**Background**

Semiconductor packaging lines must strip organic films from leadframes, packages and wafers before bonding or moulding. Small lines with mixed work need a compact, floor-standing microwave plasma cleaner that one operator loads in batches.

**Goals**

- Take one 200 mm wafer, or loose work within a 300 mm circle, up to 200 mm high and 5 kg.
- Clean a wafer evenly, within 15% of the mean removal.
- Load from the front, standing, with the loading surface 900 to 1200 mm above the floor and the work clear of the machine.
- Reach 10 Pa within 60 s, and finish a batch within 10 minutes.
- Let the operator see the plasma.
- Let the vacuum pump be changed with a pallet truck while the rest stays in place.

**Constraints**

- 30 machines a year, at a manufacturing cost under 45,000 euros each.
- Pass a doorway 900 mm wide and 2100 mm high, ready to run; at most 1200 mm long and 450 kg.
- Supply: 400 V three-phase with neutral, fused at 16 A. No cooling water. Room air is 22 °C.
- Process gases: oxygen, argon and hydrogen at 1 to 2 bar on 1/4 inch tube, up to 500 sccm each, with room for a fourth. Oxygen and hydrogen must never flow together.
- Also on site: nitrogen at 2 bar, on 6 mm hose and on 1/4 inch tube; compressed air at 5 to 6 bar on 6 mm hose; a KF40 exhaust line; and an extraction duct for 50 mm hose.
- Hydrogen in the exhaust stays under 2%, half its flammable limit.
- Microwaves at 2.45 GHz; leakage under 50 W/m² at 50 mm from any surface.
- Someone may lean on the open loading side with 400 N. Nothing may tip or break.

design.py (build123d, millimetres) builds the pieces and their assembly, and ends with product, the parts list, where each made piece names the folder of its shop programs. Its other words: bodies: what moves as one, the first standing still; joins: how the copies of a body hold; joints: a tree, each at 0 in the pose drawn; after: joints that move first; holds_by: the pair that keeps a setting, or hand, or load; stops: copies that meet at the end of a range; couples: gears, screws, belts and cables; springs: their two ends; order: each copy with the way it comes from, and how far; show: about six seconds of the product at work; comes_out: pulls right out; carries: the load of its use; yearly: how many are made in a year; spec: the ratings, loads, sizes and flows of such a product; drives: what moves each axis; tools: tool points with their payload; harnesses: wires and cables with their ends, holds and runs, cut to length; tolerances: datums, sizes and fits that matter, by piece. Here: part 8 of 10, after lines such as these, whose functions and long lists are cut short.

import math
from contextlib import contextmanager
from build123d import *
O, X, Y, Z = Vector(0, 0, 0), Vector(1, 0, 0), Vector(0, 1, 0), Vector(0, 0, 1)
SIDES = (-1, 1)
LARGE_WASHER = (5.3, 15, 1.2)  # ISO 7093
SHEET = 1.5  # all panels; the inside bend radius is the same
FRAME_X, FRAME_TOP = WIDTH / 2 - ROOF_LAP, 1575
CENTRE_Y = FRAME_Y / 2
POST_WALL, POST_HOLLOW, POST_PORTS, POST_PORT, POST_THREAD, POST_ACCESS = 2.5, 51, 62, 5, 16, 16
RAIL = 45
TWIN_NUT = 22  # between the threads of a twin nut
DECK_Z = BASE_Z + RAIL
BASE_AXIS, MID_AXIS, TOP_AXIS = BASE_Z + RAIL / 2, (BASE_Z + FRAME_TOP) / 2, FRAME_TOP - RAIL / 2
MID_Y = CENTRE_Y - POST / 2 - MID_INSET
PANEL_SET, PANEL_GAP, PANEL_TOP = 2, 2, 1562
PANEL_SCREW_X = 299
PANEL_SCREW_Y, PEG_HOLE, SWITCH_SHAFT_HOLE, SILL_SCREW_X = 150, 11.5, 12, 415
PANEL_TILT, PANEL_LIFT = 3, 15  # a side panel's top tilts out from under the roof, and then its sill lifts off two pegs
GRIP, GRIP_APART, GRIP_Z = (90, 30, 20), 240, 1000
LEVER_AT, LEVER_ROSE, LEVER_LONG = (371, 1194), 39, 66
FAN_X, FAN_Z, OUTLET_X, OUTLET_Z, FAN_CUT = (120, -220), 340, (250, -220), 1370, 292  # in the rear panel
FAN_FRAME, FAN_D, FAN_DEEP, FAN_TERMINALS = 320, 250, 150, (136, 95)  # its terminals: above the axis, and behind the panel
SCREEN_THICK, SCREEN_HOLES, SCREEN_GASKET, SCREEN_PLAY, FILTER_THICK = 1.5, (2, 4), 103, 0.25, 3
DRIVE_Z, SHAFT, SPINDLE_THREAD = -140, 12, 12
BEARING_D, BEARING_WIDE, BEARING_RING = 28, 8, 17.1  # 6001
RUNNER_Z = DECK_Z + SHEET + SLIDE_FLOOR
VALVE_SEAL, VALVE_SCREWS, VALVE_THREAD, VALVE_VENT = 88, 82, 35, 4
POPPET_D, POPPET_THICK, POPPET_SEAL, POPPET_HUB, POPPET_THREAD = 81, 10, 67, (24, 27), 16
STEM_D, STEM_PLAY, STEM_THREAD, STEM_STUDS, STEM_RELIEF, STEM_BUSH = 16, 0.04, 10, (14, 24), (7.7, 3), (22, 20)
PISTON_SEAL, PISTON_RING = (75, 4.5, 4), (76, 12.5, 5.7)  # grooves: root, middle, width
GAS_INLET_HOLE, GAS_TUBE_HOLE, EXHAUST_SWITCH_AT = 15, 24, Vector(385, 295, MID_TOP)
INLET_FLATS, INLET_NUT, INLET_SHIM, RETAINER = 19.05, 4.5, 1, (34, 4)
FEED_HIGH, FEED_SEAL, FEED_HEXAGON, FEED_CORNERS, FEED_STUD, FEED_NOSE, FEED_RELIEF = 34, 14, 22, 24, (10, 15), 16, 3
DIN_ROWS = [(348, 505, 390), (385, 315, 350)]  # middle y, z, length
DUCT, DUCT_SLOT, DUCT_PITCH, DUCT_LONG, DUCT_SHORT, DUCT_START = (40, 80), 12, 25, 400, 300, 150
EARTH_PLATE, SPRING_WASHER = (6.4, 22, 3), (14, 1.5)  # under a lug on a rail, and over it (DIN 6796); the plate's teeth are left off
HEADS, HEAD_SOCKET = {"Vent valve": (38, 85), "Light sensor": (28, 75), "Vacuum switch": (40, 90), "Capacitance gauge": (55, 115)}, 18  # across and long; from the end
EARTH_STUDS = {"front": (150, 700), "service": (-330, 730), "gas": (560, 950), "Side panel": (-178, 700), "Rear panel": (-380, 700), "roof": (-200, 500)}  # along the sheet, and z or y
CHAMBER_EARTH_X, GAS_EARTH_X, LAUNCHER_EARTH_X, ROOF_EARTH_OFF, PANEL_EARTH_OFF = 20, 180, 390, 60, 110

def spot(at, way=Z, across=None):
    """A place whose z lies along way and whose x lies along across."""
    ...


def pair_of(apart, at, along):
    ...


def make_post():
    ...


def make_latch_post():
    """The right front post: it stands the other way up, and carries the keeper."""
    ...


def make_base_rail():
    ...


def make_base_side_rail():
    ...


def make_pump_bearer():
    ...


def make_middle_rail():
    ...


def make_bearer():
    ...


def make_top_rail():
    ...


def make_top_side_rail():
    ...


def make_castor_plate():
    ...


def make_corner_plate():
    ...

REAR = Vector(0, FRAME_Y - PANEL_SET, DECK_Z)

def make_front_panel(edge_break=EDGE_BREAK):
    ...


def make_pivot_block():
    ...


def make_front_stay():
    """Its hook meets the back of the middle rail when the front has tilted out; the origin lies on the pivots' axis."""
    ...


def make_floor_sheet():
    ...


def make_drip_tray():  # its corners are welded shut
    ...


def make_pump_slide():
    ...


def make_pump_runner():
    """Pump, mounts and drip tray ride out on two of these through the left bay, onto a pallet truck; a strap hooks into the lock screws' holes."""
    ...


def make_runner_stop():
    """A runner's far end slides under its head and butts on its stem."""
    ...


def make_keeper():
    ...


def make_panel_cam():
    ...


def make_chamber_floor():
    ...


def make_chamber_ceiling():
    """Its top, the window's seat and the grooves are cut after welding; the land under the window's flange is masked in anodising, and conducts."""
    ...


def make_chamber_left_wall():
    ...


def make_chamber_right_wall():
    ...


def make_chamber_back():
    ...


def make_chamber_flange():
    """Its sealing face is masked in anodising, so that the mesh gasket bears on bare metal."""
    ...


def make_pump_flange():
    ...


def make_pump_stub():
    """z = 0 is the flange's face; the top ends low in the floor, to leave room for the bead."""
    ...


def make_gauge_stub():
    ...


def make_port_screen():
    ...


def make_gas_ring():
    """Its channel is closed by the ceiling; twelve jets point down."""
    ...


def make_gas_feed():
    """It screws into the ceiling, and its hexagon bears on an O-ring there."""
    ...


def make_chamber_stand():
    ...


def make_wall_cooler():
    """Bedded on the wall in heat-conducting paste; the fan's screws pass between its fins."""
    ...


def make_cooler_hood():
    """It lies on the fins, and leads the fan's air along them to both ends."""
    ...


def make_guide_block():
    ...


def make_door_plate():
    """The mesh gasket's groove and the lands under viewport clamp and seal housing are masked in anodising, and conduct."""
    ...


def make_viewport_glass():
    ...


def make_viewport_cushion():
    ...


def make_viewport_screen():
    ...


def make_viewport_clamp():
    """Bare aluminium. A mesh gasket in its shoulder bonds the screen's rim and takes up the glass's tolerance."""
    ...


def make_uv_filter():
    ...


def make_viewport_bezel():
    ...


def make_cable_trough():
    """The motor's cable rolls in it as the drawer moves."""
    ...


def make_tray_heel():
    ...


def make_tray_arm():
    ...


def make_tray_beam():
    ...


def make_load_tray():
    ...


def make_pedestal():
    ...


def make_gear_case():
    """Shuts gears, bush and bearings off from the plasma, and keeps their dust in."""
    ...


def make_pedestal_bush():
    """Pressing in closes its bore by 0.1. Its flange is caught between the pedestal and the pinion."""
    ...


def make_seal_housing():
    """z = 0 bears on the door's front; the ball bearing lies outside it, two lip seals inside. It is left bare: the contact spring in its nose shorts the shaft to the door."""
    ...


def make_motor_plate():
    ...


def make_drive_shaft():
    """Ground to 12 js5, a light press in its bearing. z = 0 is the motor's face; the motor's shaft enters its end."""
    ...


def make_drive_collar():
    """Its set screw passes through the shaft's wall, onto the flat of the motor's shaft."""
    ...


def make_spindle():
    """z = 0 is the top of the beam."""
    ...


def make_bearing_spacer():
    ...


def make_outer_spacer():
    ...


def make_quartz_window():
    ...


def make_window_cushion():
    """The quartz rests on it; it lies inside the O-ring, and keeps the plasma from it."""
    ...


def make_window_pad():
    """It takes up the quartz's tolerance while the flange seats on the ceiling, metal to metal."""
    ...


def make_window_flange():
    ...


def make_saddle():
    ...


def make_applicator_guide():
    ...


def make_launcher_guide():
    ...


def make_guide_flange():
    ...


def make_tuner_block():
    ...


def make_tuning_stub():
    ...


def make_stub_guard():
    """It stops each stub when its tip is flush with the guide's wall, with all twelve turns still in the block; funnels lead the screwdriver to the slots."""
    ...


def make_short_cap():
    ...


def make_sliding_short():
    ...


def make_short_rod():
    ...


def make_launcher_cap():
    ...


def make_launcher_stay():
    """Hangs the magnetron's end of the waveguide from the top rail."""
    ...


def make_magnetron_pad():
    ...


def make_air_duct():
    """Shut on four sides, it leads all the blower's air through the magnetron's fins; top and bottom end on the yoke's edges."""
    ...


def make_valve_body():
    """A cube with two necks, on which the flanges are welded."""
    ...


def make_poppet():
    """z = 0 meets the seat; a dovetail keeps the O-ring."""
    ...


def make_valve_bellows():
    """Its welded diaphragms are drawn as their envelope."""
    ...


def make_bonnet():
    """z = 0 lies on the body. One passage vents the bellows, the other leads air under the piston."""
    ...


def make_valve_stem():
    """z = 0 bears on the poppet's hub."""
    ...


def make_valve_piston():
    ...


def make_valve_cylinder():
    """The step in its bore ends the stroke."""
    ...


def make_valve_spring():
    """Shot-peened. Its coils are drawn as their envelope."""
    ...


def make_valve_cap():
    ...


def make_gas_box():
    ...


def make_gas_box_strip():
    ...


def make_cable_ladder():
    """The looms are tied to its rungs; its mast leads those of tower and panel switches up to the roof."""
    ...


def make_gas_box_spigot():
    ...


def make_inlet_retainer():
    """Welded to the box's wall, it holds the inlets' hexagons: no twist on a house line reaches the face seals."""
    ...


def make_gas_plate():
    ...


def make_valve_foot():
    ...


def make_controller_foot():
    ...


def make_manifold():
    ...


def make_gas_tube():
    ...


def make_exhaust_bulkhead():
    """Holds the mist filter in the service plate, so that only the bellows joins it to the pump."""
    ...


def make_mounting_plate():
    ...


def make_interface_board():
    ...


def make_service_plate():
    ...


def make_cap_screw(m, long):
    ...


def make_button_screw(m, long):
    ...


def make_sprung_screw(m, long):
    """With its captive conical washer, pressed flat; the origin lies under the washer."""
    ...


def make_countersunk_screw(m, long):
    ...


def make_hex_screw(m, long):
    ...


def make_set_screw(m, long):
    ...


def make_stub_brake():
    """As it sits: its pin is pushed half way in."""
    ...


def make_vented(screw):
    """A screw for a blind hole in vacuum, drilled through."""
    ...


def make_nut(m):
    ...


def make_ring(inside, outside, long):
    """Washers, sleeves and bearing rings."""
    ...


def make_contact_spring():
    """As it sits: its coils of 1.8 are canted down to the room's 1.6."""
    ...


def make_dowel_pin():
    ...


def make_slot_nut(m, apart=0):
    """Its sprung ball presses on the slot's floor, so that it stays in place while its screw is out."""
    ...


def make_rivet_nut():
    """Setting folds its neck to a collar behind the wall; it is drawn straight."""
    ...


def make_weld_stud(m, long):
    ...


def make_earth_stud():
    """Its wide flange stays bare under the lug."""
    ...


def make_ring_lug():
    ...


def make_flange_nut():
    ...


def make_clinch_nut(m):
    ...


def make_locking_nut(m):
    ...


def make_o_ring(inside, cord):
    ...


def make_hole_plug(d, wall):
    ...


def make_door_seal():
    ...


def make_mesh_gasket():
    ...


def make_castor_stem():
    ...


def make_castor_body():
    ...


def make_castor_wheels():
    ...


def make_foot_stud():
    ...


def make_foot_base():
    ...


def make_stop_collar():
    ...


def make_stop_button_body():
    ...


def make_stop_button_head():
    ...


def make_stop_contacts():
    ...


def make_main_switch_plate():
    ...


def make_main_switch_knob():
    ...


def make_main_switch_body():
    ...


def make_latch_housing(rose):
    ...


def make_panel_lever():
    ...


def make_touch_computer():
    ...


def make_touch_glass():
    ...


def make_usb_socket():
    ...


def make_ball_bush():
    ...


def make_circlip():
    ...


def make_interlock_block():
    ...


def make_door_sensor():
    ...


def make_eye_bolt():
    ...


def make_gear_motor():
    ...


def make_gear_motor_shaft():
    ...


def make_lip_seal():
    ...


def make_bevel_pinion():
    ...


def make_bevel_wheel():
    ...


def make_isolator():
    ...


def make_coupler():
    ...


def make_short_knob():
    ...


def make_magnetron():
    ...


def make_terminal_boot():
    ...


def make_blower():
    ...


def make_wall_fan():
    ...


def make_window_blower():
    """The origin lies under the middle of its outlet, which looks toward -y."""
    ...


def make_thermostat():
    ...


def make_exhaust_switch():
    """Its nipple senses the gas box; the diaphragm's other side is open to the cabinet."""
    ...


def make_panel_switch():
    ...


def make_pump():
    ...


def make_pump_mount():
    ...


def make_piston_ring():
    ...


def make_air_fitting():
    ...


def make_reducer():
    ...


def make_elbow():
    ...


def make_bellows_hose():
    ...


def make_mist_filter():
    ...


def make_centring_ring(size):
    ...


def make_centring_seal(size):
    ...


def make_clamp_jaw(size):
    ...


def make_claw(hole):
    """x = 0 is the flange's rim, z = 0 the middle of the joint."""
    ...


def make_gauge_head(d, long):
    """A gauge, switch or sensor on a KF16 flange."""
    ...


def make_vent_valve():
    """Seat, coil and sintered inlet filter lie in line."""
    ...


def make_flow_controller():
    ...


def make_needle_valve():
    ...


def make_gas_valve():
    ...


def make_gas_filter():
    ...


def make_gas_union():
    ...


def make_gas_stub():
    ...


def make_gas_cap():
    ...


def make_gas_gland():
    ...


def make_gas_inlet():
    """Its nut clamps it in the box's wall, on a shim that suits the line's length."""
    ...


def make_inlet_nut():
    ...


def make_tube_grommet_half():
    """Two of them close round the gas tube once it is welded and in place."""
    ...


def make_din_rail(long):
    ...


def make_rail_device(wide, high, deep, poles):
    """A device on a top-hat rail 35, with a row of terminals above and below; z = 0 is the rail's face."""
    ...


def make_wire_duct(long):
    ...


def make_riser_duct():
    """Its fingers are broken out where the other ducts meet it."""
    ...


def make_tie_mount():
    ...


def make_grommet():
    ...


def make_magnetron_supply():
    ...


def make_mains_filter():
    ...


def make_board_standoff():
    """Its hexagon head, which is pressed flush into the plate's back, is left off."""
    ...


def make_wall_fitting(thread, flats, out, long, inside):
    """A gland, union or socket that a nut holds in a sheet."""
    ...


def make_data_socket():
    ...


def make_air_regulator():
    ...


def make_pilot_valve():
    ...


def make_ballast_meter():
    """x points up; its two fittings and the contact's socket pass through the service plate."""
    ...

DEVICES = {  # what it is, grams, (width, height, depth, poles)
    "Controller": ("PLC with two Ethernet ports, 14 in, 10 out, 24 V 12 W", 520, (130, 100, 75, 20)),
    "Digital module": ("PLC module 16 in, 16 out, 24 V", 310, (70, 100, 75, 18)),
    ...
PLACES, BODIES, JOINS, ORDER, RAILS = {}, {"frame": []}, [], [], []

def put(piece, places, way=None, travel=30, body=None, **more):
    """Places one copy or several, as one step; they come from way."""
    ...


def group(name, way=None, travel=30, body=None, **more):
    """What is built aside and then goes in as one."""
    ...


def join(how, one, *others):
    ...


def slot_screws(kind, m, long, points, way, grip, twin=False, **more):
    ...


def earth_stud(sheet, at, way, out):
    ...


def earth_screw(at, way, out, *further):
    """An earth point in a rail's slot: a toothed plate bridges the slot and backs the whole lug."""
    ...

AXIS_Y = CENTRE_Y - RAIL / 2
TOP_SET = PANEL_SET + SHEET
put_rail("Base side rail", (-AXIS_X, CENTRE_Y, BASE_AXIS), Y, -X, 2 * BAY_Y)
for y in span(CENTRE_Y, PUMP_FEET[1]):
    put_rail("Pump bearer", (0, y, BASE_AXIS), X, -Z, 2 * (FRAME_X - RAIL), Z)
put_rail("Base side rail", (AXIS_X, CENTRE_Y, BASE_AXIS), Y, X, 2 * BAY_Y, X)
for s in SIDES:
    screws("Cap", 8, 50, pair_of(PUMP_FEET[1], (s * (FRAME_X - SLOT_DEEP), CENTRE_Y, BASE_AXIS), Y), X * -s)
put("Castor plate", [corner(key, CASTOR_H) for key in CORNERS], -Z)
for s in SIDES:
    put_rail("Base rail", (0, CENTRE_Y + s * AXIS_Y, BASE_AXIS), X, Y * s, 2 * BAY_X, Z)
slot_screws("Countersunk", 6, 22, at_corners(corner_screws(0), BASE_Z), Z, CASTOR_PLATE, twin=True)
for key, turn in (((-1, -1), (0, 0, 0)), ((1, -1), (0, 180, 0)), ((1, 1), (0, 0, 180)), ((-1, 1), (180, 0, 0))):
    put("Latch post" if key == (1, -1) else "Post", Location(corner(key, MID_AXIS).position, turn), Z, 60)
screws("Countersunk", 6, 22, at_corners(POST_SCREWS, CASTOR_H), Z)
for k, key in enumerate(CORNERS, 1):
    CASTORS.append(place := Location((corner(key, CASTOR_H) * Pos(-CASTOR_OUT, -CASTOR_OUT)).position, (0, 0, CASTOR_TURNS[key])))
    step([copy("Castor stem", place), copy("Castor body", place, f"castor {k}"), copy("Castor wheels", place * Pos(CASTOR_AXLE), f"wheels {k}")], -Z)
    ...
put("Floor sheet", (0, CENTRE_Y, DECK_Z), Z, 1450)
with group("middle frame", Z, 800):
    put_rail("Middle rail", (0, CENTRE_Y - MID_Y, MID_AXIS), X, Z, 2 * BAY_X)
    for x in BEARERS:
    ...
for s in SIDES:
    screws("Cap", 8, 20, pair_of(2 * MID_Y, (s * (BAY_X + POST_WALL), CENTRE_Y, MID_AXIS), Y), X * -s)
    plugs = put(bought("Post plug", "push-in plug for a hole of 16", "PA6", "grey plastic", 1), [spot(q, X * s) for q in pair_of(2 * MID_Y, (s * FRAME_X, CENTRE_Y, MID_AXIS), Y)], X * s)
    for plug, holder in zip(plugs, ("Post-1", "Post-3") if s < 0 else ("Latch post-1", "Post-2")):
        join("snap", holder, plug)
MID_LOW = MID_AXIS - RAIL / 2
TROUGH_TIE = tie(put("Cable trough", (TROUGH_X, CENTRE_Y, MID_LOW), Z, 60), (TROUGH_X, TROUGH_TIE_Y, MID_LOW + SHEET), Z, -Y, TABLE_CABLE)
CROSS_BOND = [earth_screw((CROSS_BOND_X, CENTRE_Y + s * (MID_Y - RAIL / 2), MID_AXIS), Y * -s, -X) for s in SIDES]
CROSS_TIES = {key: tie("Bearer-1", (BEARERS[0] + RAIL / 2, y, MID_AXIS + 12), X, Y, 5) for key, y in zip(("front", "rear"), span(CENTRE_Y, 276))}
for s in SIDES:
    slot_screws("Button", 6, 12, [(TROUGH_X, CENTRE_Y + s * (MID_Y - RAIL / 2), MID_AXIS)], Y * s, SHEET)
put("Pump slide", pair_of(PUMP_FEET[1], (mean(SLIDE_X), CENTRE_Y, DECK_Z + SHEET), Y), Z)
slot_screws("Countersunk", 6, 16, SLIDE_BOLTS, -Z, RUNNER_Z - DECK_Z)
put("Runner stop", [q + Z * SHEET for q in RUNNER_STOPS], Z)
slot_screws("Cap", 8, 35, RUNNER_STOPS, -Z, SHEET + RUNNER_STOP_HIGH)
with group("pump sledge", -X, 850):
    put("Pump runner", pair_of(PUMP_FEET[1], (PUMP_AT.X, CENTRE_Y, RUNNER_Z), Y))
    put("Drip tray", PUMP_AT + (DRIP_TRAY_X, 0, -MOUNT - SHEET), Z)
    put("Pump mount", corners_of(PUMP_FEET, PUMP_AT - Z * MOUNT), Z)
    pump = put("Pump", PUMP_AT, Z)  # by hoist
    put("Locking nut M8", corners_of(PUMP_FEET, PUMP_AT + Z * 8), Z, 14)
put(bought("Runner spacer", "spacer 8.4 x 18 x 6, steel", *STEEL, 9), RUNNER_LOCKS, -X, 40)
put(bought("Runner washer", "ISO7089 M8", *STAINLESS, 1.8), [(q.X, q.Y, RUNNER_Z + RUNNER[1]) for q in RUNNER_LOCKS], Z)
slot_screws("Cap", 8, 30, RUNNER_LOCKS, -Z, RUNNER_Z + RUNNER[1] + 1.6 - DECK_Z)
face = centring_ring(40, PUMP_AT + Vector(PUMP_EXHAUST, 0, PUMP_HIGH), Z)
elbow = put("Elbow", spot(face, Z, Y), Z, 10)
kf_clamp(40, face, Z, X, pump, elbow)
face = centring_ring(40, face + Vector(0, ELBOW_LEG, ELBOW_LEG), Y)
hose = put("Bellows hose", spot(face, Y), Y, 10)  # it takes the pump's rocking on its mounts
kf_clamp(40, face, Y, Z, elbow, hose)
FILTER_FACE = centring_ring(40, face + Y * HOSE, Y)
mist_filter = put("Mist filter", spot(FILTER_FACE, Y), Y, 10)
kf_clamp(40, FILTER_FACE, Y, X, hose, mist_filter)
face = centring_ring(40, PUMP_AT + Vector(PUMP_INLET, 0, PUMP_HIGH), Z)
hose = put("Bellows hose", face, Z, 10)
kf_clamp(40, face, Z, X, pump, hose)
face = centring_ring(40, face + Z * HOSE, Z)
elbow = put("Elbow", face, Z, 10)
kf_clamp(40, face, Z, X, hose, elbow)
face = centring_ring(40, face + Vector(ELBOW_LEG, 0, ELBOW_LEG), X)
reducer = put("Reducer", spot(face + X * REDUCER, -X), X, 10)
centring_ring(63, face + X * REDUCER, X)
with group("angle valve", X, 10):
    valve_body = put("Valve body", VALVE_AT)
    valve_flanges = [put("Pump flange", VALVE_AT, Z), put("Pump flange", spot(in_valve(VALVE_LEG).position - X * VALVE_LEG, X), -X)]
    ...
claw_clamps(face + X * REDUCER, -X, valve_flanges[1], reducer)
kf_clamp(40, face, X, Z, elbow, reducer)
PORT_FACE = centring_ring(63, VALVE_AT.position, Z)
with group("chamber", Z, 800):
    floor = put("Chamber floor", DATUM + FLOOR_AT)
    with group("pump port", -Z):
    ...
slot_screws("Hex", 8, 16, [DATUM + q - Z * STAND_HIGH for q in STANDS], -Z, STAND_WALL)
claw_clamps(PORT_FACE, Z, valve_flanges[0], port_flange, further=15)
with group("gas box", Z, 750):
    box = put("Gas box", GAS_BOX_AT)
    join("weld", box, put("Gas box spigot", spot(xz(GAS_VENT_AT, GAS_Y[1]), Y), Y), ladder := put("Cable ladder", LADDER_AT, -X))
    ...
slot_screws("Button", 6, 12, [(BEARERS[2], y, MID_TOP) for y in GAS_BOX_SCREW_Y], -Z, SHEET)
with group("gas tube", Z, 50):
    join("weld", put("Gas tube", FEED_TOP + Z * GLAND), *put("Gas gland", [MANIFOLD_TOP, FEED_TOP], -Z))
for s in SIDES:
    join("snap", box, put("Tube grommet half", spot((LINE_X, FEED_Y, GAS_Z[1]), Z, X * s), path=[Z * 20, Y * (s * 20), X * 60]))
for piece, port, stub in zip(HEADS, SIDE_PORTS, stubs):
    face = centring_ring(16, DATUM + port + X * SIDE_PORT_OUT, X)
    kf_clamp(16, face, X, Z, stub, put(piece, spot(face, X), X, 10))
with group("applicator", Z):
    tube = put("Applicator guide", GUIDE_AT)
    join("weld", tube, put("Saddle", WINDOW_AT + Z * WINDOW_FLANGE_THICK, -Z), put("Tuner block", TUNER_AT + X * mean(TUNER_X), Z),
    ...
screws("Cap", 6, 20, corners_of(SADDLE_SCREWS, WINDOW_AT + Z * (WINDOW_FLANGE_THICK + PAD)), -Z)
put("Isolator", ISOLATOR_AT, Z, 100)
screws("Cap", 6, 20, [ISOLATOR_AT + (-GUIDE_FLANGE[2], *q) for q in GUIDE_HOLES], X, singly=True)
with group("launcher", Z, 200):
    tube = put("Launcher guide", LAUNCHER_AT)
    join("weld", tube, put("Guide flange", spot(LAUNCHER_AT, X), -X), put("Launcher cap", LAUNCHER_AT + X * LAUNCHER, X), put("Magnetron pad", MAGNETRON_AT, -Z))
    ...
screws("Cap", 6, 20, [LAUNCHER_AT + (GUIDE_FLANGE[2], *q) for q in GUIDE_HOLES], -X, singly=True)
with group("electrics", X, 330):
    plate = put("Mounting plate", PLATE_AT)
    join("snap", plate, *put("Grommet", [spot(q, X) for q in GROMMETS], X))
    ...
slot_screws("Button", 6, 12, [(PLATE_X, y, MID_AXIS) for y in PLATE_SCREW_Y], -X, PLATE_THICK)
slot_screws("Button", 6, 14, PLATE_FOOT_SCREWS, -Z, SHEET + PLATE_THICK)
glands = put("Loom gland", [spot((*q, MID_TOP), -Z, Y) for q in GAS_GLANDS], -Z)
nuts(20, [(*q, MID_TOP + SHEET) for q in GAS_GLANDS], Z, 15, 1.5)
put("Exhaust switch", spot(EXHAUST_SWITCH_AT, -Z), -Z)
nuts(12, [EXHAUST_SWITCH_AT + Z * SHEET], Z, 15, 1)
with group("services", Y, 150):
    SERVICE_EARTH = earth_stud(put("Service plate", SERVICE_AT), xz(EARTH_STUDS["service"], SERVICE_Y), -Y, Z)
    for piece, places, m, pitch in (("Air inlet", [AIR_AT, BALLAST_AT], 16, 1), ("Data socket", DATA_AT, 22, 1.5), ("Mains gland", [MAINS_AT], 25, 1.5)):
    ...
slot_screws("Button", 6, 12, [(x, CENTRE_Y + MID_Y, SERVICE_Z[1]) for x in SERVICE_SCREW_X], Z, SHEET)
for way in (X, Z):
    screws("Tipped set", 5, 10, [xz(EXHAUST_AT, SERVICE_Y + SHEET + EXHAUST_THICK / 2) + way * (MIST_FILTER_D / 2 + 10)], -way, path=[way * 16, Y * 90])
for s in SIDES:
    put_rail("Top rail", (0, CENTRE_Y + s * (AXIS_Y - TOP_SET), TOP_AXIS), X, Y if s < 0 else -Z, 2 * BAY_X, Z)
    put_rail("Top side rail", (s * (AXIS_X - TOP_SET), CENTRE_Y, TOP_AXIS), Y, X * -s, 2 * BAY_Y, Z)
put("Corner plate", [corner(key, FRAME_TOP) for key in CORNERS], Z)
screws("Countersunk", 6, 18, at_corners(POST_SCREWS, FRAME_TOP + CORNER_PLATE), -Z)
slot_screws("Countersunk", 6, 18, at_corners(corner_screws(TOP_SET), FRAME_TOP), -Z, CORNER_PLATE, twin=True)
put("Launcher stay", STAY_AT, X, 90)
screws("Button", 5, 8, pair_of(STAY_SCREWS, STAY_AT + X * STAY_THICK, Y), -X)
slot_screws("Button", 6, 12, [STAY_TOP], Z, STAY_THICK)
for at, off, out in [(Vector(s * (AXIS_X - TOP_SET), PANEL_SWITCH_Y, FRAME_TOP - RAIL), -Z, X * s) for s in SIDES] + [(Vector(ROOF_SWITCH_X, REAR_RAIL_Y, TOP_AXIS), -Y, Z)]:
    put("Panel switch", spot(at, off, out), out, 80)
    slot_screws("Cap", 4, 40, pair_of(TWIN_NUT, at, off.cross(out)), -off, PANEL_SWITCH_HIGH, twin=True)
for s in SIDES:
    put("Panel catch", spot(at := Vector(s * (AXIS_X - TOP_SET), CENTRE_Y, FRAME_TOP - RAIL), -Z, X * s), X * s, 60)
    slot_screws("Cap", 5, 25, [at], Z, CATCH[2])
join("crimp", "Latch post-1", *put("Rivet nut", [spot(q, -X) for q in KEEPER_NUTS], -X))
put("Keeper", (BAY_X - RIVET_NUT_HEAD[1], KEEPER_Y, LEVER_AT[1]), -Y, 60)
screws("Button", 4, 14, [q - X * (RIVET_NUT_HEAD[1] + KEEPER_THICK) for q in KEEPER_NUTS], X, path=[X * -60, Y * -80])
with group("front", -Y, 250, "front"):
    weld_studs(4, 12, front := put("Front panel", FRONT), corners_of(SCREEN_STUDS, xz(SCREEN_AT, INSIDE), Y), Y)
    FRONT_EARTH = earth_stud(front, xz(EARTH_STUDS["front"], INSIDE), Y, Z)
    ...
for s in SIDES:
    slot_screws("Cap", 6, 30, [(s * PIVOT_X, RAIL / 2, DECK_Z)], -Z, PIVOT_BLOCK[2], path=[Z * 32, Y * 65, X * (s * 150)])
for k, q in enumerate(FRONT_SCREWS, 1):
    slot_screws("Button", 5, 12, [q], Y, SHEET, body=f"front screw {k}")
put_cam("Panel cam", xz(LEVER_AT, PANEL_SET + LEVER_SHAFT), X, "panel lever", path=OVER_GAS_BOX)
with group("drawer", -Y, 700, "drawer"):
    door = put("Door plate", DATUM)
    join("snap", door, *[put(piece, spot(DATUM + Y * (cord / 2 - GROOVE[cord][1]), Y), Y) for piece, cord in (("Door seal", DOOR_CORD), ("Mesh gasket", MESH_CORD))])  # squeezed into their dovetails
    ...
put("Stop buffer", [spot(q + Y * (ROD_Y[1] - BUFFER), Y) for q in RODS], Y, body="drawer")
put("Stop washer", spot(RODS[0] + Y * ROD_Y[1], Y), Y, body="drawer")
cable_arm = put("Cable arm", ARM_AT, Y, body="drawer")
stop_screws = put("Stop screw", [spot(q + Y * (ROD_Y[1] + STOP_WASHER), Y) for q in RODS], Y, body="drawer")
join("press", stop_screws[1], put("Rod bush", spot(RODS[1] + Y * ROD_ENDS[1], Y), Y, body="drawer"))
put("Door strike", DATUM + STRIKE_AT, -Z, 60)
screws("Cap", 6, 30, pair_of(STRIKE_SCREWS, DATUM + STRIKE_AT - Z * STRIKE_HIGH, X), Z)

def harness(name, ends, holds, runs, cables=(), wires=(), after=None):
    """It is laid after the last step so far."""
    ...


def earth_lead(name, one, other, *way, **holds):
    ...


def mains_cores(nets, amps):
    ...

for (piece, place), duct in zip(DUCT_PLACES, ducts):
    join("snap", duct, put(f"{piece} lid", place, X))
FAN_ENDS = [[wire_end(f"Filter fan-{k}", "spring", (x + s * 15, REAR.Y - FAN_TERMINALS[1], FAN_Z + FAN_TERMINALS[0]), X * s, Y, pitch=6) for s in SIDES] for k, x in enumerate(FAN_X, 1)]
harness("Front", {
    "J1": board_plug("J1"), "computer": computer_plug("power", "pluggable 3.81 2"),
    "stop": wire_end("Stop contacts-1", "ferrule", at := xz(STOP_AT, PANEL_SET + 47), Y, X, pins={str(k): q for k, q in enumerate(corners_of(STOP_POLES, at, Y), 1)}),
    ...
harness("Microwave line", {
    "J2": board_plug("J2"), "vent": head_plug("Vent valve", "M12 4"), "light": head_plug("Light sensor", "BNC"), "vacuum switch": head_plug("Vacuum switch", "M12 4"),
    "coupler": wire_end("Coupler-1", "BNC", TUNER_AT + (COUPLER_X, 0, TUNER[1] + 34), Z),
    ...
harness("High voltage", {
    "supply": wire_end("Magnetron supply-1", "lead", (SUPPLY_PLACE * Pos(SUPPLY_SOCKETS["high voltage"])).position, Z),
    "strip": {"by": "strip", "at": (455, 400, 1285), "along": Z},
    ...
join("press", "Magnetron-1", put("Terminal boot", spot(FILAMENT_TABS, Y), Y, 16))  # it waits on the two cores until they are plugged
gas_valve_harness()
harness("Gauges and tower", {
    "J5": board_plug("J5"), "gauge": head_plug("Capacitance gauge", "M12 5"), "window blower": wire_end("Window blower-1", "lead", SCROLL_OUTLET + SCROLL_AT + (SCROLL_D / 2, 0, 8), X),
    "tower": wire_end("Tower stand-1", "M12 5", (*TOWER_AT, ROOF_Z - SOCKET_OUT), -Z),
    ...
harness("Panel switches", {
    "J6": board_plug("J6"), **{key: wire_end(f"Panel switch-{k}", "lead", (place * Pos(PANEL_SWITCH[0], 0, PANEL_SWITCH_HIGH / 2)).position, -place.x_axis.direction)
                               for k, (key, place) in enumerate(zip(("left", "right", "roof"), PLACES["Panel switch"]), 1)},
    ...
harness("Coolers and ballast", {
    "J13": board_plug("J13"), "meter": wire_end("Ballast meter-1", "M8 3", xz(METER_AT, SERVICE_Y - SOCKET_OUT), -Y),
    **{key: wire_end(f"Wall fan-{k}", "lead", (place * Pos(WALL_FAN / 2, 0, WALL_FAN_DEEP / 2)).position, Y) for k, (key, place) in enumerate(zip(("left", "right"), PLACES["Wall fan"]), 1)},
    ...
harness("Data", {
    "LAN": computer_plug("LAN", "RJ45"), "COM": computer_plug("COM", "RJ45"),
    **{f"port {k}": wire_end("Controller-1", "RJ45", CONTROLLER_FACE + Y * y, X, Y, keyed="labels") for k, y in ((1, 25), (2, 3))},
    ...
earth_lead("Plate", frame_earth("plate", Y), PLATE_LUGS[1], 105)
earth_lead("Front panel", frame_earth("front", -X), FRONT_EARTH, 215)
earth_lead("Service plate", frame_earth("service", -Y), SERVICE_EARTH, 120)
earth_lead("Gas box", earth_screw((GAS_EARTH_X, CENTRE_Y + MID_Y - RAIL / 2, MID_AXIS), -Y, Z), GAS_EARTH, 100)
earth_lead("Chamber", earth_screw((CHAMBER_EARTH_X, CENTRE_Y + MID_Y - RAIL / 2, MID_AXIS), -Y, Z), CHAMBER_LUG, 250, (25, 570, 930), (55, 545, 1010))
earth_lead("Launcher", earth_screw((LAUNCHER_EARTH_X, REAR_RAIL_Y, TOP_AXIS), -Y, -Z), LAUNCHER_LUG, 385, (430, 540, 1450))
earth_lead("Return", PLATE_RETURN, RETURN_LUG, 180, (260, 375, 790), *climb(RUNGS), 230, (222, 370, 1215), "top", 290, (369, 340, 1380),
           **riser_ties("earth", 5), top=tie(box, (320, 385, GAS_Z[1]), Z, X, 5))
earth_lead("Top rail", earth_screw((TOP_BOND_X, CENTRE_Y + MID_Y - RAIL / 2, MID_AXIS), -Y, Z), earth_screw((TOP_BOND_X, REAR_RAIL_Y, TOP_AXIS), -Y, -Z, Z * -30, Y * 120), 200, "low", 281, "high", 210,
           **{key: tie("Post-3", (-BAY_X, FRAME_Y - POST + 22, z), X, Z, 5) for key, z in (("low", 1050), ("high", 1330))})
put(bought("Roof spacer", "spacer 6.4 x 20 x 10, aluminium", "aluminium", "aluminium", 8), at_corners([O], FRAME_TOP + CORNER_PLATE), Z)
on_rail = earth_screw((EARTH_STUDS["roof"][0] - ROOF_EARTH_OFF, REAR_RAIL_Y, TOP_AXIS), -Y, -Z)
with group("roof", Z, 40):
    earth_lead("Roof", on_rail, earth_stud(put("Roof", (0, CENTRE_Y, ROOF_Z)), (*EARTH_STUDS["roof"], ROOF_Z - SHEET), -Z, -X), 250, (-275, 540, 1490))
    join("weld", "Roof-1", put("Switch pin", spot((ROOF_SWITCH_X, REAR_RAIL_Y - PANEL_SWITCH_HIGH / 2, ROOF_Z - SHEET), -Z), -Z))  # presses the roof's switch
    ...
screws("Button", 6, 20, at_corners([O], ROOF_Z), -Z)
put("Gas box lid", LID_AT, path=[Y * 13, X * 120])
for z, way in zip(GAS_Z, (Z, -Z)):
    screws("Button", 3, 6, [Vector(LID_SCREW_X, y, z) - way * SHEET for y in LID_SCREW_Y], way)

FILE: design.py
for piece, out, reach, apart, turn in [("Rear panel", Y, CENTRE_Y, PANEL_SCREW_X, (0, 0, 0))] + [("Side panel", X * s, FRAME_X, PANEL_SCREW_Y, (0, 0, 90 * s)) for s in SIDES]:
    middle, along, lifts_off = Vector(0, CENTRE_Y, DECK_Z), Z.cross(out), piece == "Side panel"
    inner = Vector(0, CENTRE_Y, 0) + out * (reach - TOP_SET)
    if lifts_off:
        slot_screws("Button", 6, 10, pair_of(2 * apart, middle + out * (reach - RAIL / 2), along), -Z, 0)  # their heads are the pegs
    stud_at = inner + along * EARTH_STUDS[piece][0] + Z * EARTH_STUDS[piece][1]
    on_rail = earth_screw((stud_at.X - math.copysign(PANEL_EARTH_OFF, stud_at.X), CENTRE_Y + math.copysign(MID_Y, stud_at.Y - CENTRE_Y), MID_LOW), -Z, *((along, along * 40 + Z * 5, out * 160) if lifts_off else (X,)))
    tilt = {"turn": {"at": list(inner - out * SHEET + Z * (DECK_Z + 2 * SHEET)), "axis": list(along), "angle": PANEL_TILT}, "path": [Z * PANEL_LIFT, out * FAN_DEEP]}
    with group(f"{piece.lower()} {len(PLACES.get(piece, [])) + 1}", out, FAN_DEEP + 20, **(tilt if lifts_off else {})):
        sheet = put(piece, Location(middle + out * (reach - PANEL_SET), turn))
        earth_lead(sheet, on_rail, earth_stud(sheet, stud_at, -out, -Z), 320, stud_at - out * 45 - Z * 60)
        if lifts_off:
            join("snap", sheet, *put("Panel grip", [spot(q, out) for q in pair_of(GRIP_APART, inner + out * SHEET + Z * GRIP_Z, along)], out))
        else:
            for grille_piece, xs, z in (("Filter fan", FAN_X, FAN_Z), ("Outlet filter", OUTLET_X, OUTLET_Z)):
                join("snap", sheet, *put(grille_piece, [spot((x, REAR.Y, z), Y) for x in xs], Y, FAN_DEEP + 10))
    if lifts_off:
        join("magnet", f"Panel catch-{len(PLACES[piece])}", sheet)
    else:
        harness("Second fan", {"first": FAN_ENDS[0][0], "second": FAN_ENDS[1][1]}, {}, [["first", 320, "second"]],
                [{"kind": "3x0.75 cable", "d": 5.7, "from": "first", "to": "second", "cores": mains_cores("CONTROL_L CONTROL_N PE", 0.5)}])
        for s in SIDES:
            slot_screws("Button", 6, 12, [(s * SILL_SCREW_X, CENTRE_Y + AXIS_Y, DECK_Z)], -Z, SHEET, path=[Z * 40, Y * -90, X * (s * 150)])
    slot_screws("Button", 5, 12, pair_of(2 * apart, inner + Z * TOP_AXIS, along), -out, SHEET)


def copies(piece, shape):
    return [place * shape for place in PLACES[piece]]


if __name__ == "__main__":
    assembly = Compound(children=[
        *copies("Base side rail", make_base_side_rail()),  # Base side rail
        *copies("Pump bearer", make_pump_bearer()),  # Pump bearer
        *copies("Cap screw M8x50", make_cap_screw(8, 50)),  # Cap screw M8x50
        *copies("Castor plate", make_castor_plate()),  # Castor plate
        *copies("Base rail", make_base_rail()),  # Base rail
        *copies("Slot nut M6", make_slot_nut(6)),  # Slot nut M6
        *copies("Twin slot nut M6", make_slot_nut(6, TWIN_NUT)),  # Twin slot nut M6
        *copies("Countersunk screw M6x18", make_countersunk_screw(6, 18)),  # Countersunk screw M6x18
        *copies("Countersunk screw M6x22", make_countersunk_screw(6, 22)),  # Countersunk screw M6x22
        *copies("Post", make_post()),  # Post
        *copies("Latch post", make_latch_post()),  # Latch post
        *copies("Castor stem", make_castor_stem()),  # Castor stem
        *copies("Castor body", make_castor_body()),  # Castor body
        *copies("Castor wheels", make_castor_wheels()),  # Castor wheels
        *copies("Foot stud", make_foot_stud()),  # Foot stud
        *copies("Foot base", make_foot_base()),  # Foot base
        *copies("Nut M16", make_nut(16)),  # Nut M16
        *copies("Floor sheet", make_floor_sheet()),  # Floor sheet
        *copies("Middle rail", make_middle_rail()),  # Middle rail
        *copies("Bearer", make_bearer()),  # Bearer
        *copies("Cap screw M8x20", make_cap_screw(8, 20)),  # Cap screw M8x20
        *copies("Post plug", make_hole_plug(POST_ACCESS, POST_WALL)),  # Post plug
        *copies("Cable trough", make_cable_trough()),  # Cable trough
        *copies("Tie mount", make_tie_mount()),  # Tie mount
        *copies("Button screw M6x12", make_button_screw(6, 12)),  # Button screw M6x12
        *copies("Drip tray", make_drip_tray()),  # Drip tray
        *copies("Pump slide", make_pump_slide()),  # Pump slide
        *copies("Countersunk screw M6x16", make_countersunk_screw(6, 16)),  # Countersunk screw M6x16
        *copies("Runner stop", make_runner_stop()),  # Runner stop
        *copies("Pump runner", make_pump_runner()),  # Pump runner
        *copies("Runner spacer", make_ring(8.4, 18, RUNNER_Z - DECK_Z)),  # Runner spacer
        *copies("Runner washer", make_ring(8.4, 16, 1.6)),  # Runner washer
        *copies("Cap screw M8x30", make_cap_screw(8, 30)),  # Cap screw M8x30
        *copies("Slot nut M8", make_slot_nut(8)),  # Slot nut M8
        *copies("Pump mount", make_pump_mount()),  # Pump mount
        *copies("Pump", make_pump()),  # Pump
        *copies("Locking nut M8", make_locking_nut(8)),  # Locking nut M8
        *copies("KF40 ring", make_centring_ring(40)),  # KF40 ring
        *copies("KF40 seal", make_centring_seal(40)),  # KF40 seal
        *copies("Elbow", make_elbow()),  # Elbow
        *copies("KF40 clamp jaw", make_clamp_jaw(40)),  # KF40 clamp jaw
        *copies("Cap screw M5x20", make_cap_screw(5, 20)),  # Cap screw M5x20
        *copies("Mist filter", make_mist_filter()),  # Mist filter
        *copies("Bellows hose", make_bellows_hose()),  # Bellows hose
        *copies("Reducer", make_reducer()),  # Reducer
        *copies("ISO63 ring", make_centring_ring(63)),  # ISO63 ring
        *copies("ISO63 seal", make_centring_seal(63)),  # ISO63 seal
        *copies("Valve body", make_valve_body()),  # Valve body
        *copies("O-ring 88x3", make_o_ring(VALVE_SEAL, 3)),  # O-ring 88x3
        *copies("Bonnet", make_bonnet()),  # Bonnet
        *copies("Valve bellows", make_valve_bellows()),  # Valve bellows
        *copies("Poppet", make_poppet()),  # Poppet
        *copies("O-ring 67x4", make_o_ring(POPPET_SEAL, 4)),  # O-ring 67x4
        *copies("O-ring 16x2", make_o_ring(STEM_D, 2)),  # O-ring 16x2
        *copies("Stem bush", make_ring(STEM_D, STEM_BUSH[0] + 0.04, STEM_BUSH[1])),  # Stem bush
        *copies("Valve stem", make_valve_stem()),  # Valve stem
        *copies("O-ring 10x2", make_o_ring(STEM_THREAD, 2)),  # O-ring 10x2
        *copies("Valve piston", make_valve_piston()),  # Valve piston
        *copies("O-ring 75x3", make_o_ring(PISTON_SEAL[0], 3)),  # O-ring 75x3
        *copies("Piston ring", make_piston_ring()),  # Piston ring
        *copies("Piston nut", make_locking_nut(STEM_THREAD)),  # Piston nut
        *copies("Air fitting", make_air_fitting()),  # Air fitting

        *copies("Valve cylinder", make_valve_cylinder()),  # Valve cylinder
        *copies("Valve spring", make_valve_spring()),  # Valve spring
        *copies("Valve cap", make_valve_cap()),  # Valve cap
        *copies("Hex screw M8x180", make_hex_screw(8, 180)),  # Hex screw M8x180
        *copies("Threaded claw", make_claw(8)),  # Threaded claw
        *copies("Claw", make_claw(8.6)),  # Claw
        *copies("Hex screw M8x45", make_hex_screw(8, 45)),  # Hex screw M8x45
        *copies("Chamber floor", make_chamber_floor()),  # Chamber floor
        *copies("Pump stub", make_pump_stub()),  # Pump stub
        *copies("Pump flange", make_pump_flange()),  # Pump flange
        *copies("Chamber right wall", make_chamber_right_wall()),  # Chamber right wall
        *copies("Gauge stub", make_gauge_stub()),  # Gauge stub
        *copies("Chamber left wall", make_chamber_left_wall()),  # Chamber left wall
        *copies("Chamber back", make_chamber_back()),  # Chamber back
        *copies("Chamber ceiling", make_chamber_ceiling()),  # Chamber ceiling
        *copies("Chamber flange", make_chamber_flange()),  # Chamber flange
        *copies("Eye bolt", make_eye_bolt()),  # Eye bolt
        *copies("Port screen", make_port_screen()),  # Port screen
        *copies("Vented button screw M4x10", make_vented(make_button_screw(4, 10))),  # Vented button screw M4x10
        *copies("Gas ring", make_gas_ring()),  # Gas ring
        *copies("Vented cap screw M4x20", make_vented(make_cap_screw(4, 20))),  # Vented cap screw M4x20
        *copies("O-ring 14x2", make_o_ring(FEED_SEAL, 2)),  # O-ring 14x2
        *copies("Gas feed", make_gas_feed()),  # Gas feed
        *copies("O-ring 140x4", make_o_ring(140, 4)),  # O-ring 140x4
        *copies("Quartz window", make_quartz_window()),  # Quartz window
        *copies("Window cushion", make_window_cushion()),  # Window cushion
        *copies("Window pad", make_window_pad()),  # Window pad
        *copies("Window flange", make_window_flange()),  # Window flange
        *copies("Window blower", make_window_blower()),  # Window blower
        *copies("Button screw M4x12", make_button_screw(4, 12)),  # Button screw M4x12
        *copies("Chamber thermostat", make_thermostat()),  # Chamber thermostat
        *copies("Wall cooler", make_wall_cooler()),  # Wall cooler
        *copies("Cap screw M6x16", make_cap_screw(6, 16)),  # Cap screw M6x16
        *copies("Cooler hood", make_cooler_hood()),  # Cooler hood
        *copies("Wall fan", make_wall_fan()),  # Wall fan
        *copies("Cap screw M4x90", make_cap_screw(4, 90)),  # Cap screw M4x90
        *copies("Cap screw M8x35", make_cap_screw(8, 35)),  # Cap screw M8x35
        *copies("Guide block", make_guide_block()),  # Guide block
        *copies("Ball bush", make_ball_bush()),  # Ball bush
        *copies("Circlip", make_circlip()),  # Circlip
        *copies("Cap screw M8x55", make_cap_screw(8, 55)),  # Cap screw M8x55
        *copies("Chamber stand", make_chamber_stand()),  # Chamber stand
        *copies("Hex screw M8x20", make_hex_screw(8, 20)),  # Hex screw M8x20
        *copies("Hex screw M8x16", make_hex_screw(8, 16)),  # Hex screw M8x16
        *copies("Door switch", make_interlock_block()),  # Door switch
        *copies("Cap screw M3x16", make_cap_screw(3, 16)),  # Cap screw M3x16
        *copies("Ring lug", make_ring_lug()),  # Ring lug
        *copies("Earth plate", make_ring(*EARTH_PLATE)),  # Earth plate
        *copies("Sprung button screw M6x16", make_sprung_screw(6, 16)),  # Sprung button screw M6x16
        *copies("Sprung button screw M6x10", make_sprung_screw(6, 10)),  # Sprung button screw M6x10
        *copies("Button screw M6x10", make_button_screw(6, 10)),  # Button screw M6x10
        *copies("Door sensor", make_door_sensor()),  # Door sensor
        *copies("Lock nut M12", make_nut(12)),  # Lock nut M12
        *copies("KF16 ring", make_centring_ring(16)),  # KF16 ring
        *copies("KF16 seal", make_centring_seal(16)),  # KF16 seal
        *copies("Vent valve", make_vent_valve()),  # Vent valve
        *copies("KF16 clamp jaw", make_clamp_jaw(16)),  # KF16 clamp jaw
        *copies("Light sensor", make_gauge_head(*HEADS["Light sensor"])),  # Light sensor
        *copies("Vacuum switch", make_gauge_head(*HEADS["Vacuum switch"])),  # Vacuum switch
        *copies("Capacitance gauge", make_gauge_head(*HEADS["Capacitance gauge"])),  # Capacitance gauge
        *copies("Gas box", make_gas_box()),  # Gas box
        *copies("Gas box spigot", make_gas_box_spigot()),  # Gas box spigot
        *copies("Cable ladder", make_cable_ladder()),  # Cable ladder
        *copies("Weld stud M4x16", make_weld_stud(4, 16)),  # Weld stud M4x16
        *copies("Manifold", make_manifold()),  # Manifold
        *copies("Gas stub", make_gas_stub()),  # Gas stub
        *copies("Gas cap", make_gas_cap()),  # Gas cap
        *copies("Gas union", make_gas_union()),  # Gas union
        *copies("Gas valve", make_gas_valve()),  # Gas valve
        *copies("Flow controller", make_flow_controller()),  # Flow controller
        *copies("Needle valve", make_needle_valve()),  # Needle valve
        *copies("Gas filter", make_gas_filter()),  # Gas filter
        *copies("Gas plate", make_gas_plate()),  # Gas plate
        *copies("Valve foot", make_valve_foot()),  # Valve foot
        *copies("Controller foot", make_controller_foot()),  # Controller foot
        *copies("Countersunk screw M4x8", make_countersunk_screw(4, 8)),  # Countersunk screw M4x8
        *copies("Cap screw M4x8", make_cap_screw(4, 8)),  # Cap screw M4x8
        *copies("Tube grommet half", make_tube_grommet_half()),  # Tube grommet half
        *copies("Exhaust switch", make_exhaust_switch()),  # Exhaust switch
        *copies("Countersunk screw M4x12", make_countersunk_screw(4, 12)),  # Countersunk screw M4x12
        *copies("Countersunk screw M4x10", make_countersunk_screw(4, 10)),  # Countersunk screw M4x10
        *copies("Flange nut M4", make_flange_nut()),  # Flange nut M4
        *copies("Gas inlet", make_gas_inlet()),  # Gas inlet
        *copies("Inlet nut", make_inlet_nut()),  # Inlet nut
        *copies("Inlet shim", make_ring(14.5, 19, INLET_SHIM)),  # Inlet shim
        *copies("Inlet retainer", make_inlet_retainer()),  # Inlet retainer
        *copies("Spare inlet plug", make_hole_plug(GAS_INLET_HOLE, SHEET)),  # Spare inlet plug
        *copies("Gas box strip", make_gas_box_strip()),  # Gas box strip
        *copies("Button screw M3x6", make_button_screw(3, 6)),  # Button screw M3x6
        *copies("Gas tube", make_gas_tube()),  # Gas tube
        *copies("Gas gland", make_gas_gland()),  # Gas gland
        *copies("Applicator guide", make_applicator_guide()),  # Applicator guide
        *copies("Saddle", make_saddle()),  # Saddle
        *copies("Tuner block", make_tuner_block()),  # Tuner block
        *copies("Short cap", make_short_cap()),  # Short cap
        *copies("Guide flange", make_guide_flange()),  # Guide flange
        *copies("Sliding short", make_sliding_short()),  # Sliding short
        *copies("Short rod", make_short_rod()),  # Short rod
        *copies("Short knob", make_short_knob()),  # Short knob
        *copies("Cap screw M5x25", make_cap_screw(5, 25)),  # Cap screw M5x25
        *copies("Tuning stub", make_tuning_stub()),  # Tuning stub
        *copies("Stub brake", make_stub_brake()),  # Stub brake
        *copies("Stub guard", make_stub_guard()),  # Stub guard
        *copies("Tipped set screw M5x10", make_set_screw(5, 10)),  # Tipped set screw M5x10
        *copies("Coupler", make_coupler()),  # Coupler
        *copies("Cap screw M4x12", make_cap_screw(4, 12)),  # Cap screw M4x12
        *copies("Cap screw M6x20", make_cap_screw(6, 20)),  # Cap screw M6x20
        *copies("Isolator", make_isolator()),  # Isolator
        *copies("Launcher guide", make_launcher_guide()),  # Launcher guide
        *copies("Launcher cap", make_launcher_cap()),  # Launcher cap
        *copies("Magnetron pad", make_magnetron_pad()),  # Magnetron pad
        *copies("Magnetron", make_magnetron()),  # Magnetron
        *copies("Terminal boot", make_terminal_boot()),  # Terminal boot
        *copies("Cap screw M5x8", make_cap_screw(5, 8)),  # Cap screw M5x8
        *copies("Air duct", make_air_duct()),  # Air duct
        *copies("Blower", make_blower()),  # Blower
        *copies("Cap screw M3x45", make_cap_screw(3, 45)),  # Cap screw M3x45
        *copies("Clinch nut M3", make_clinch_nut(3)),  # Clinch nut M3
        *copies("Hard clinch nut M3", make_clinch_nut(3)),  # Hard clinch nut M3
        *copies("Clinch nut M4", make_clinch_nut(4)),  # Clinch nut M4
        *copies("Button screw M4x6", make_button_screw(4, 6)),  # Button screw M4x6
        *copies("Mounting plate", make_mounting_plate()),  # Mounting plate
        *copies("Grommet", make_grommet()),  # Grommet
        *copies("Magnetron supply", make_magnetron_supply()),  # Magnetron supply
        *copies("Button screw M5x12", make_button_screw(5, 12)),  # Button screw M5x12
        *copies("Clinch nut M5", make_clinch_nut(5)),  # Clinch nut M5
        *copies("Button screw M6x14", make_button_screw(6, 14)),  # Button screw M6x14
        *copies("Button screw M6x16", make_button_screw(6, 16)),  # Button screw M6x16
        *copies("Nut M6", make_nut(6)),  # Nut M6
        *copies("Long device rail", make_din_rail(DIN_ROWS[0][2])),  # Long device rail
        *copies("Short device rail", make_din_rail(DIN_ROWS[1][2])),  # Short device rail
        *copies("Mains filter", make_mains_filter()),  # Mains filter
        *copies("Wire duct", make_wire_duct(DUCT_LONG)),  # Wire duct
        *copies("Short duct", make_wire_duct(DUCT_SHORT)),  # Short duct
        *copies("Riser duct", make_riser_duct()),  # Riser duct
        *copies("Control supply", make_rail_device(*DEVICES["Control supply"][2])),  # Control supply
        *copies("Safety relay", make_rail_device(*DEVICES["Safety relay"][2])),  # Safety relay
        *copies("Analogue module", make_rail_device(*DEVICES["Analogue module"][2])),  # Analogue module
        *copies("Digital module", make_rail_device(*DEVICES["Digital module"][2])),  # Digital module
        *copies("Controller", make_rail_device(*DEVICES["Controller"][2])),  # Controller
        *copies("Control breaker", make_rail_device(*DEVICES["Control breaker"][2])),  # Control breaker
        *copies("Generator breaker", make_rail_device(*DEVICES["Generator breaker"][2])),  # Generator breaker
        *copies("Contactor", make_rail_device(*DEVICES["Contactor"][2])),  # Contactor
        *copies("Pump breaker", make_rail_device(*DEVICES["Pump breaker"][2])),  # Pump breaker
        *copies("Terminal", make_rail_device(*DEVICES["Terminal"][2])),  # Terminal
        *copies("Earth terminal", make_rail_device(*DEVICES["Earth terminal"][2])),  # Earth terminal
        *copies("Board standoff", make_board_standoff()),  # Board standoff
        *copies("Interface board", make_interface_board()),  # Interface board
        *copies("Loom gland", make_wall_fitting(20, 24, 24, 13, 12)),  # Loom gland
        *copies("Nut M20", make_nut(20)),  # Nut M20
        *copies("Service plate", make_service_plate()),  # Service plate
        *copies("Earth stud", make_earth_stud()),  # Earth stud
        *copies("Air inlet", make_wall_fitting(16, 19, 14, 22, 6)),  # Air inlet
        *copies("Lock nut M16", make_nut(16)),  # Lock nut M16
        *copies("Data socket", make_data_socket()),  # Data socket
        *copies("Lock nut M22", make_nut(22)),  # Lock nut M22
        *copies("Mains gland", make_wall_fitting(25, 30, 30, 10, 13)),  # Mains gland
        *copies("Lock nut M25", make_nut(25)),  # Lock nut M25
        *copies("Air regulator", make_air_regulator()),  # Air regulator
        *copies("Button screw M4x10", make_button_screw(4, 10)),  # Button screw M4x10
        *copies("Pilot valve", make_pilot_valve()),  # Pilot valve
        *copies("Ballast meter", make_ballast_meter()),  # Ballast meter
        *copies("Exhaust bulkhead", make_exhaust_bulkhead()),  # Exhaust bulkhead
        *copies("Top rail", make_top_rail()),  # Top rail
        *copies("Top side rail", make_top_side_rail()),  # Top side rail
        *copies("Corner plate", make_corner_plate()),  # Corner plate
        *copies("Panel switch", make_panel_switch()),  # Panel switch
        *copies("Twin slot nut M4", make_slot_nut(4, TWIN_NUT)),  # Twin slot nut M4
        *copies("Launcher stay", make_launcher_stay()),  # Launcher stay
        *copies("Button screw M5x8", make_button_screw(5, 8)),  # Button screw M5x8
        *copies("Cap screw M4x40", make_cap_screw(4, 40)),  # Cap screw M4x40
        *copies("Rivet nut", make_rivet_nut()),  # Rivet nut
        *copies("Keeper", make_keeper()),  # Keeper
        *copies("Button screw M4x14", make_button_screw(4, 14)),  # Button screw M4x14
        *copies("Front panel", make_front_panel()),  # Front panel
        *copies("Front stay", make_front_stay()),  # Front stay
        *copies("Pivot block", make_pivot_block()),  # Pivot block
        *copies("Dowel pin", make_dowel_pin()),  # Dowel pin
        *copies("Weld stud M4x12", make_weld_stud(4, 12)),  # Weld stud M4x12
        *copies("Touch computer", make_touch_computer()),  # Touch computer
        *copies("Touch glass", make_touch_glass()),  # Touch glass
        *copies("Stop collar", make_stop_collar()),  # Stop collar
        *copies("Stop button body", make_stop_button_body()),  # Stop button body
        *copies("Stop button head", make_stop_button_head()),  # Stop button head
        *copies("Stop contacts", make_stop_contacts()),  # Stop contacts
        *copies("Main switch body", make_main_switch_body()),  # Main switch body
        *copies("Main switch plate", make_main_switch_plate()),  # Main switch plate
        *copies("Button screw M4x16", make_button_screw(4, 16)),  # Button screw M4x16
        *copies("Main switch knob", make_main_switch_knob()),  # Main switch knob
        *copies("USB socket", make_usb_socket()),  # USB socket
        *copies("Panel latch housing", make_latch_housing(LEVER_ROSE)),  # Panel latch housing
        *copies("Panel lever", make_panel_lever()),  # Panel lever
        *copies("Slot nut M5", make_slot_nut(5)),  # Slot nut M5
        *copies("Panel cam", make_panel_cam()),  # Panel cam
        *copies("Cam washer", make_ring(*LARGE_WASHER)),  # Cam washer
        *copies("Button screw M5x10", make_button_screw(5, 10)),  # Button screw M5x10
        *copies("Door plate", make_door_plate()),  # Door plate
        *copies("Door seal", make_door_seal()),  # Door seal
        *copies("Mesh gasket", make_mesh_gasket()),  # Mesh gasket
        *copies("Door magnet", make_interlock_block()),  # Door magnet
        *copies("O-ring 100x3", make_o_ring(100, 3)),  # O-ring 100x3
        *copies("Viewport glass", make_viewport_glass()),  # Viewport glass
        *copies("Viewport cushion", make_viewport_cushion()),  # Viewport cushion
        *copies("Viewport screen", make_viewport_screen()),  # Viewport screen
        *copies("Screen gasket", make_o_ring(SCREEN_GASKET, 4)),  # Screen gasket
        *copies("Viewport clamp", make_viewport_clamp()),  # Viewport clamp
        *copies("Cap screw M5x35", make_cap_screw(5, 35)),  # Cap screw M5x35
        *copies("UV filter", make_uv_filter()),  # UV filter
        *copies("Viewport bezel", make_viewport_bezel()),  # Viewport bezel
        *copies("O-ring 42x3", make_o_ring(42, 3)),  # O-ring 42x3
        *copies("Seal housing", make_seal_housing()),  # Seal housing
        *copies("Contact spring", make_contact_spring()),  # Contact spring
        *copies("Lip seal", make_lip_seal()),  # Lip seal
        *copies("Shaft bearing outer", make_ring(BEARING_RING + 0.1, BEARING_D, BEARING_WIDE)),  # Shaft bearing outer
        *copies("Shaft bearing inner", make_ring(SHAFT, BEARING_RING, BEARING_WIDE)),  # Shaft bearing inner
        *copies("Tray heel", make_tray_heel()),  # Tray heel
        *copies("Tray arm", make_tray_arm()),  # Tray arm
        *copies("Tray beam", make_tray_beam()),  # Tray beam
        *copies("Vented cap screw M6x20", make_vented(make_cap_screw(6, 20))),  # Vented cap screw M6x20
        *copies("Table bearing outer", make_ring(BEARING_RING + 0.1, BEARING_D, BEARING_WIDE)),  # Table bearing outer
        *copies("Table bearing inner", make_ring(SHAFT, BEARING_RING, BEARING_WIDE)),  # Table bearing inner
        *copies("Outer spacer", make_outer_spacer()),  # Outer spacer
        *copies("Bearing spacer", make_bearing_spacer()),  # Bearing spacer
        *copies("Bearing washer", make_ring(4.3, 9, 0.8)),  # Bearing washer
        *copies("Pedestal", make_pedestal()),  # Pedestal
        *copies("Pedestal bush", make_pedestal_bush()),  # Pedestal bush
        *copies("Vented cap screw M5x40", make_vented(make_cap_screw(5, 40))),  # Vented cap screw M5x40
        *copies("Vented cap screw M8x25", make_vented(make_cap_screw(8, 25))),  # Vented cap screw M8x25
        *copies("Gear motor", make_gear_motor()),  # Gear motor
        *copies("Gear motor shaft", make_gear_motor_shaft()),  # Gear motor shaft
        *copies("Motor plate", make_motor_plate()),  # Motor plate
        *copies("Drive shaft", make_drive_shaft()),  # Drive shaft
        *copies("Drive collar", make_drive_collar()),  # Drive collar
        *copies("Set screw M4x6", make_set_screw(4, 6)),  # Set screw M4x6
        *copies("Set screw M4x8", make_set_screw(4, 8)),  # Set screw M4x8
        *copies("Bevel pinion", make_bevel_pinion()),  # Bevel pinion
        *copies("Bevel wheel", make_bevel_wheel()),  # Bevel wheel
        *copies("Gear case", make_gear_case()),  # Gear case
        *copies("Load tray", make_load_tray()),  # Load tray
        *copies("Spindle", make_spindle()),  # Spindle
        *copies("Spindle washer", make_ring(*LARGE_WASHER)),  # Spindle washer
        *copies("Spindle lock washer", make_ring(5.4, 9, 2.2)),  # Spindle lock washer
        *copies("Vented button screw M5x12", make_vented(make_button_screw(5, 12))),  # Vented button screw M5x12
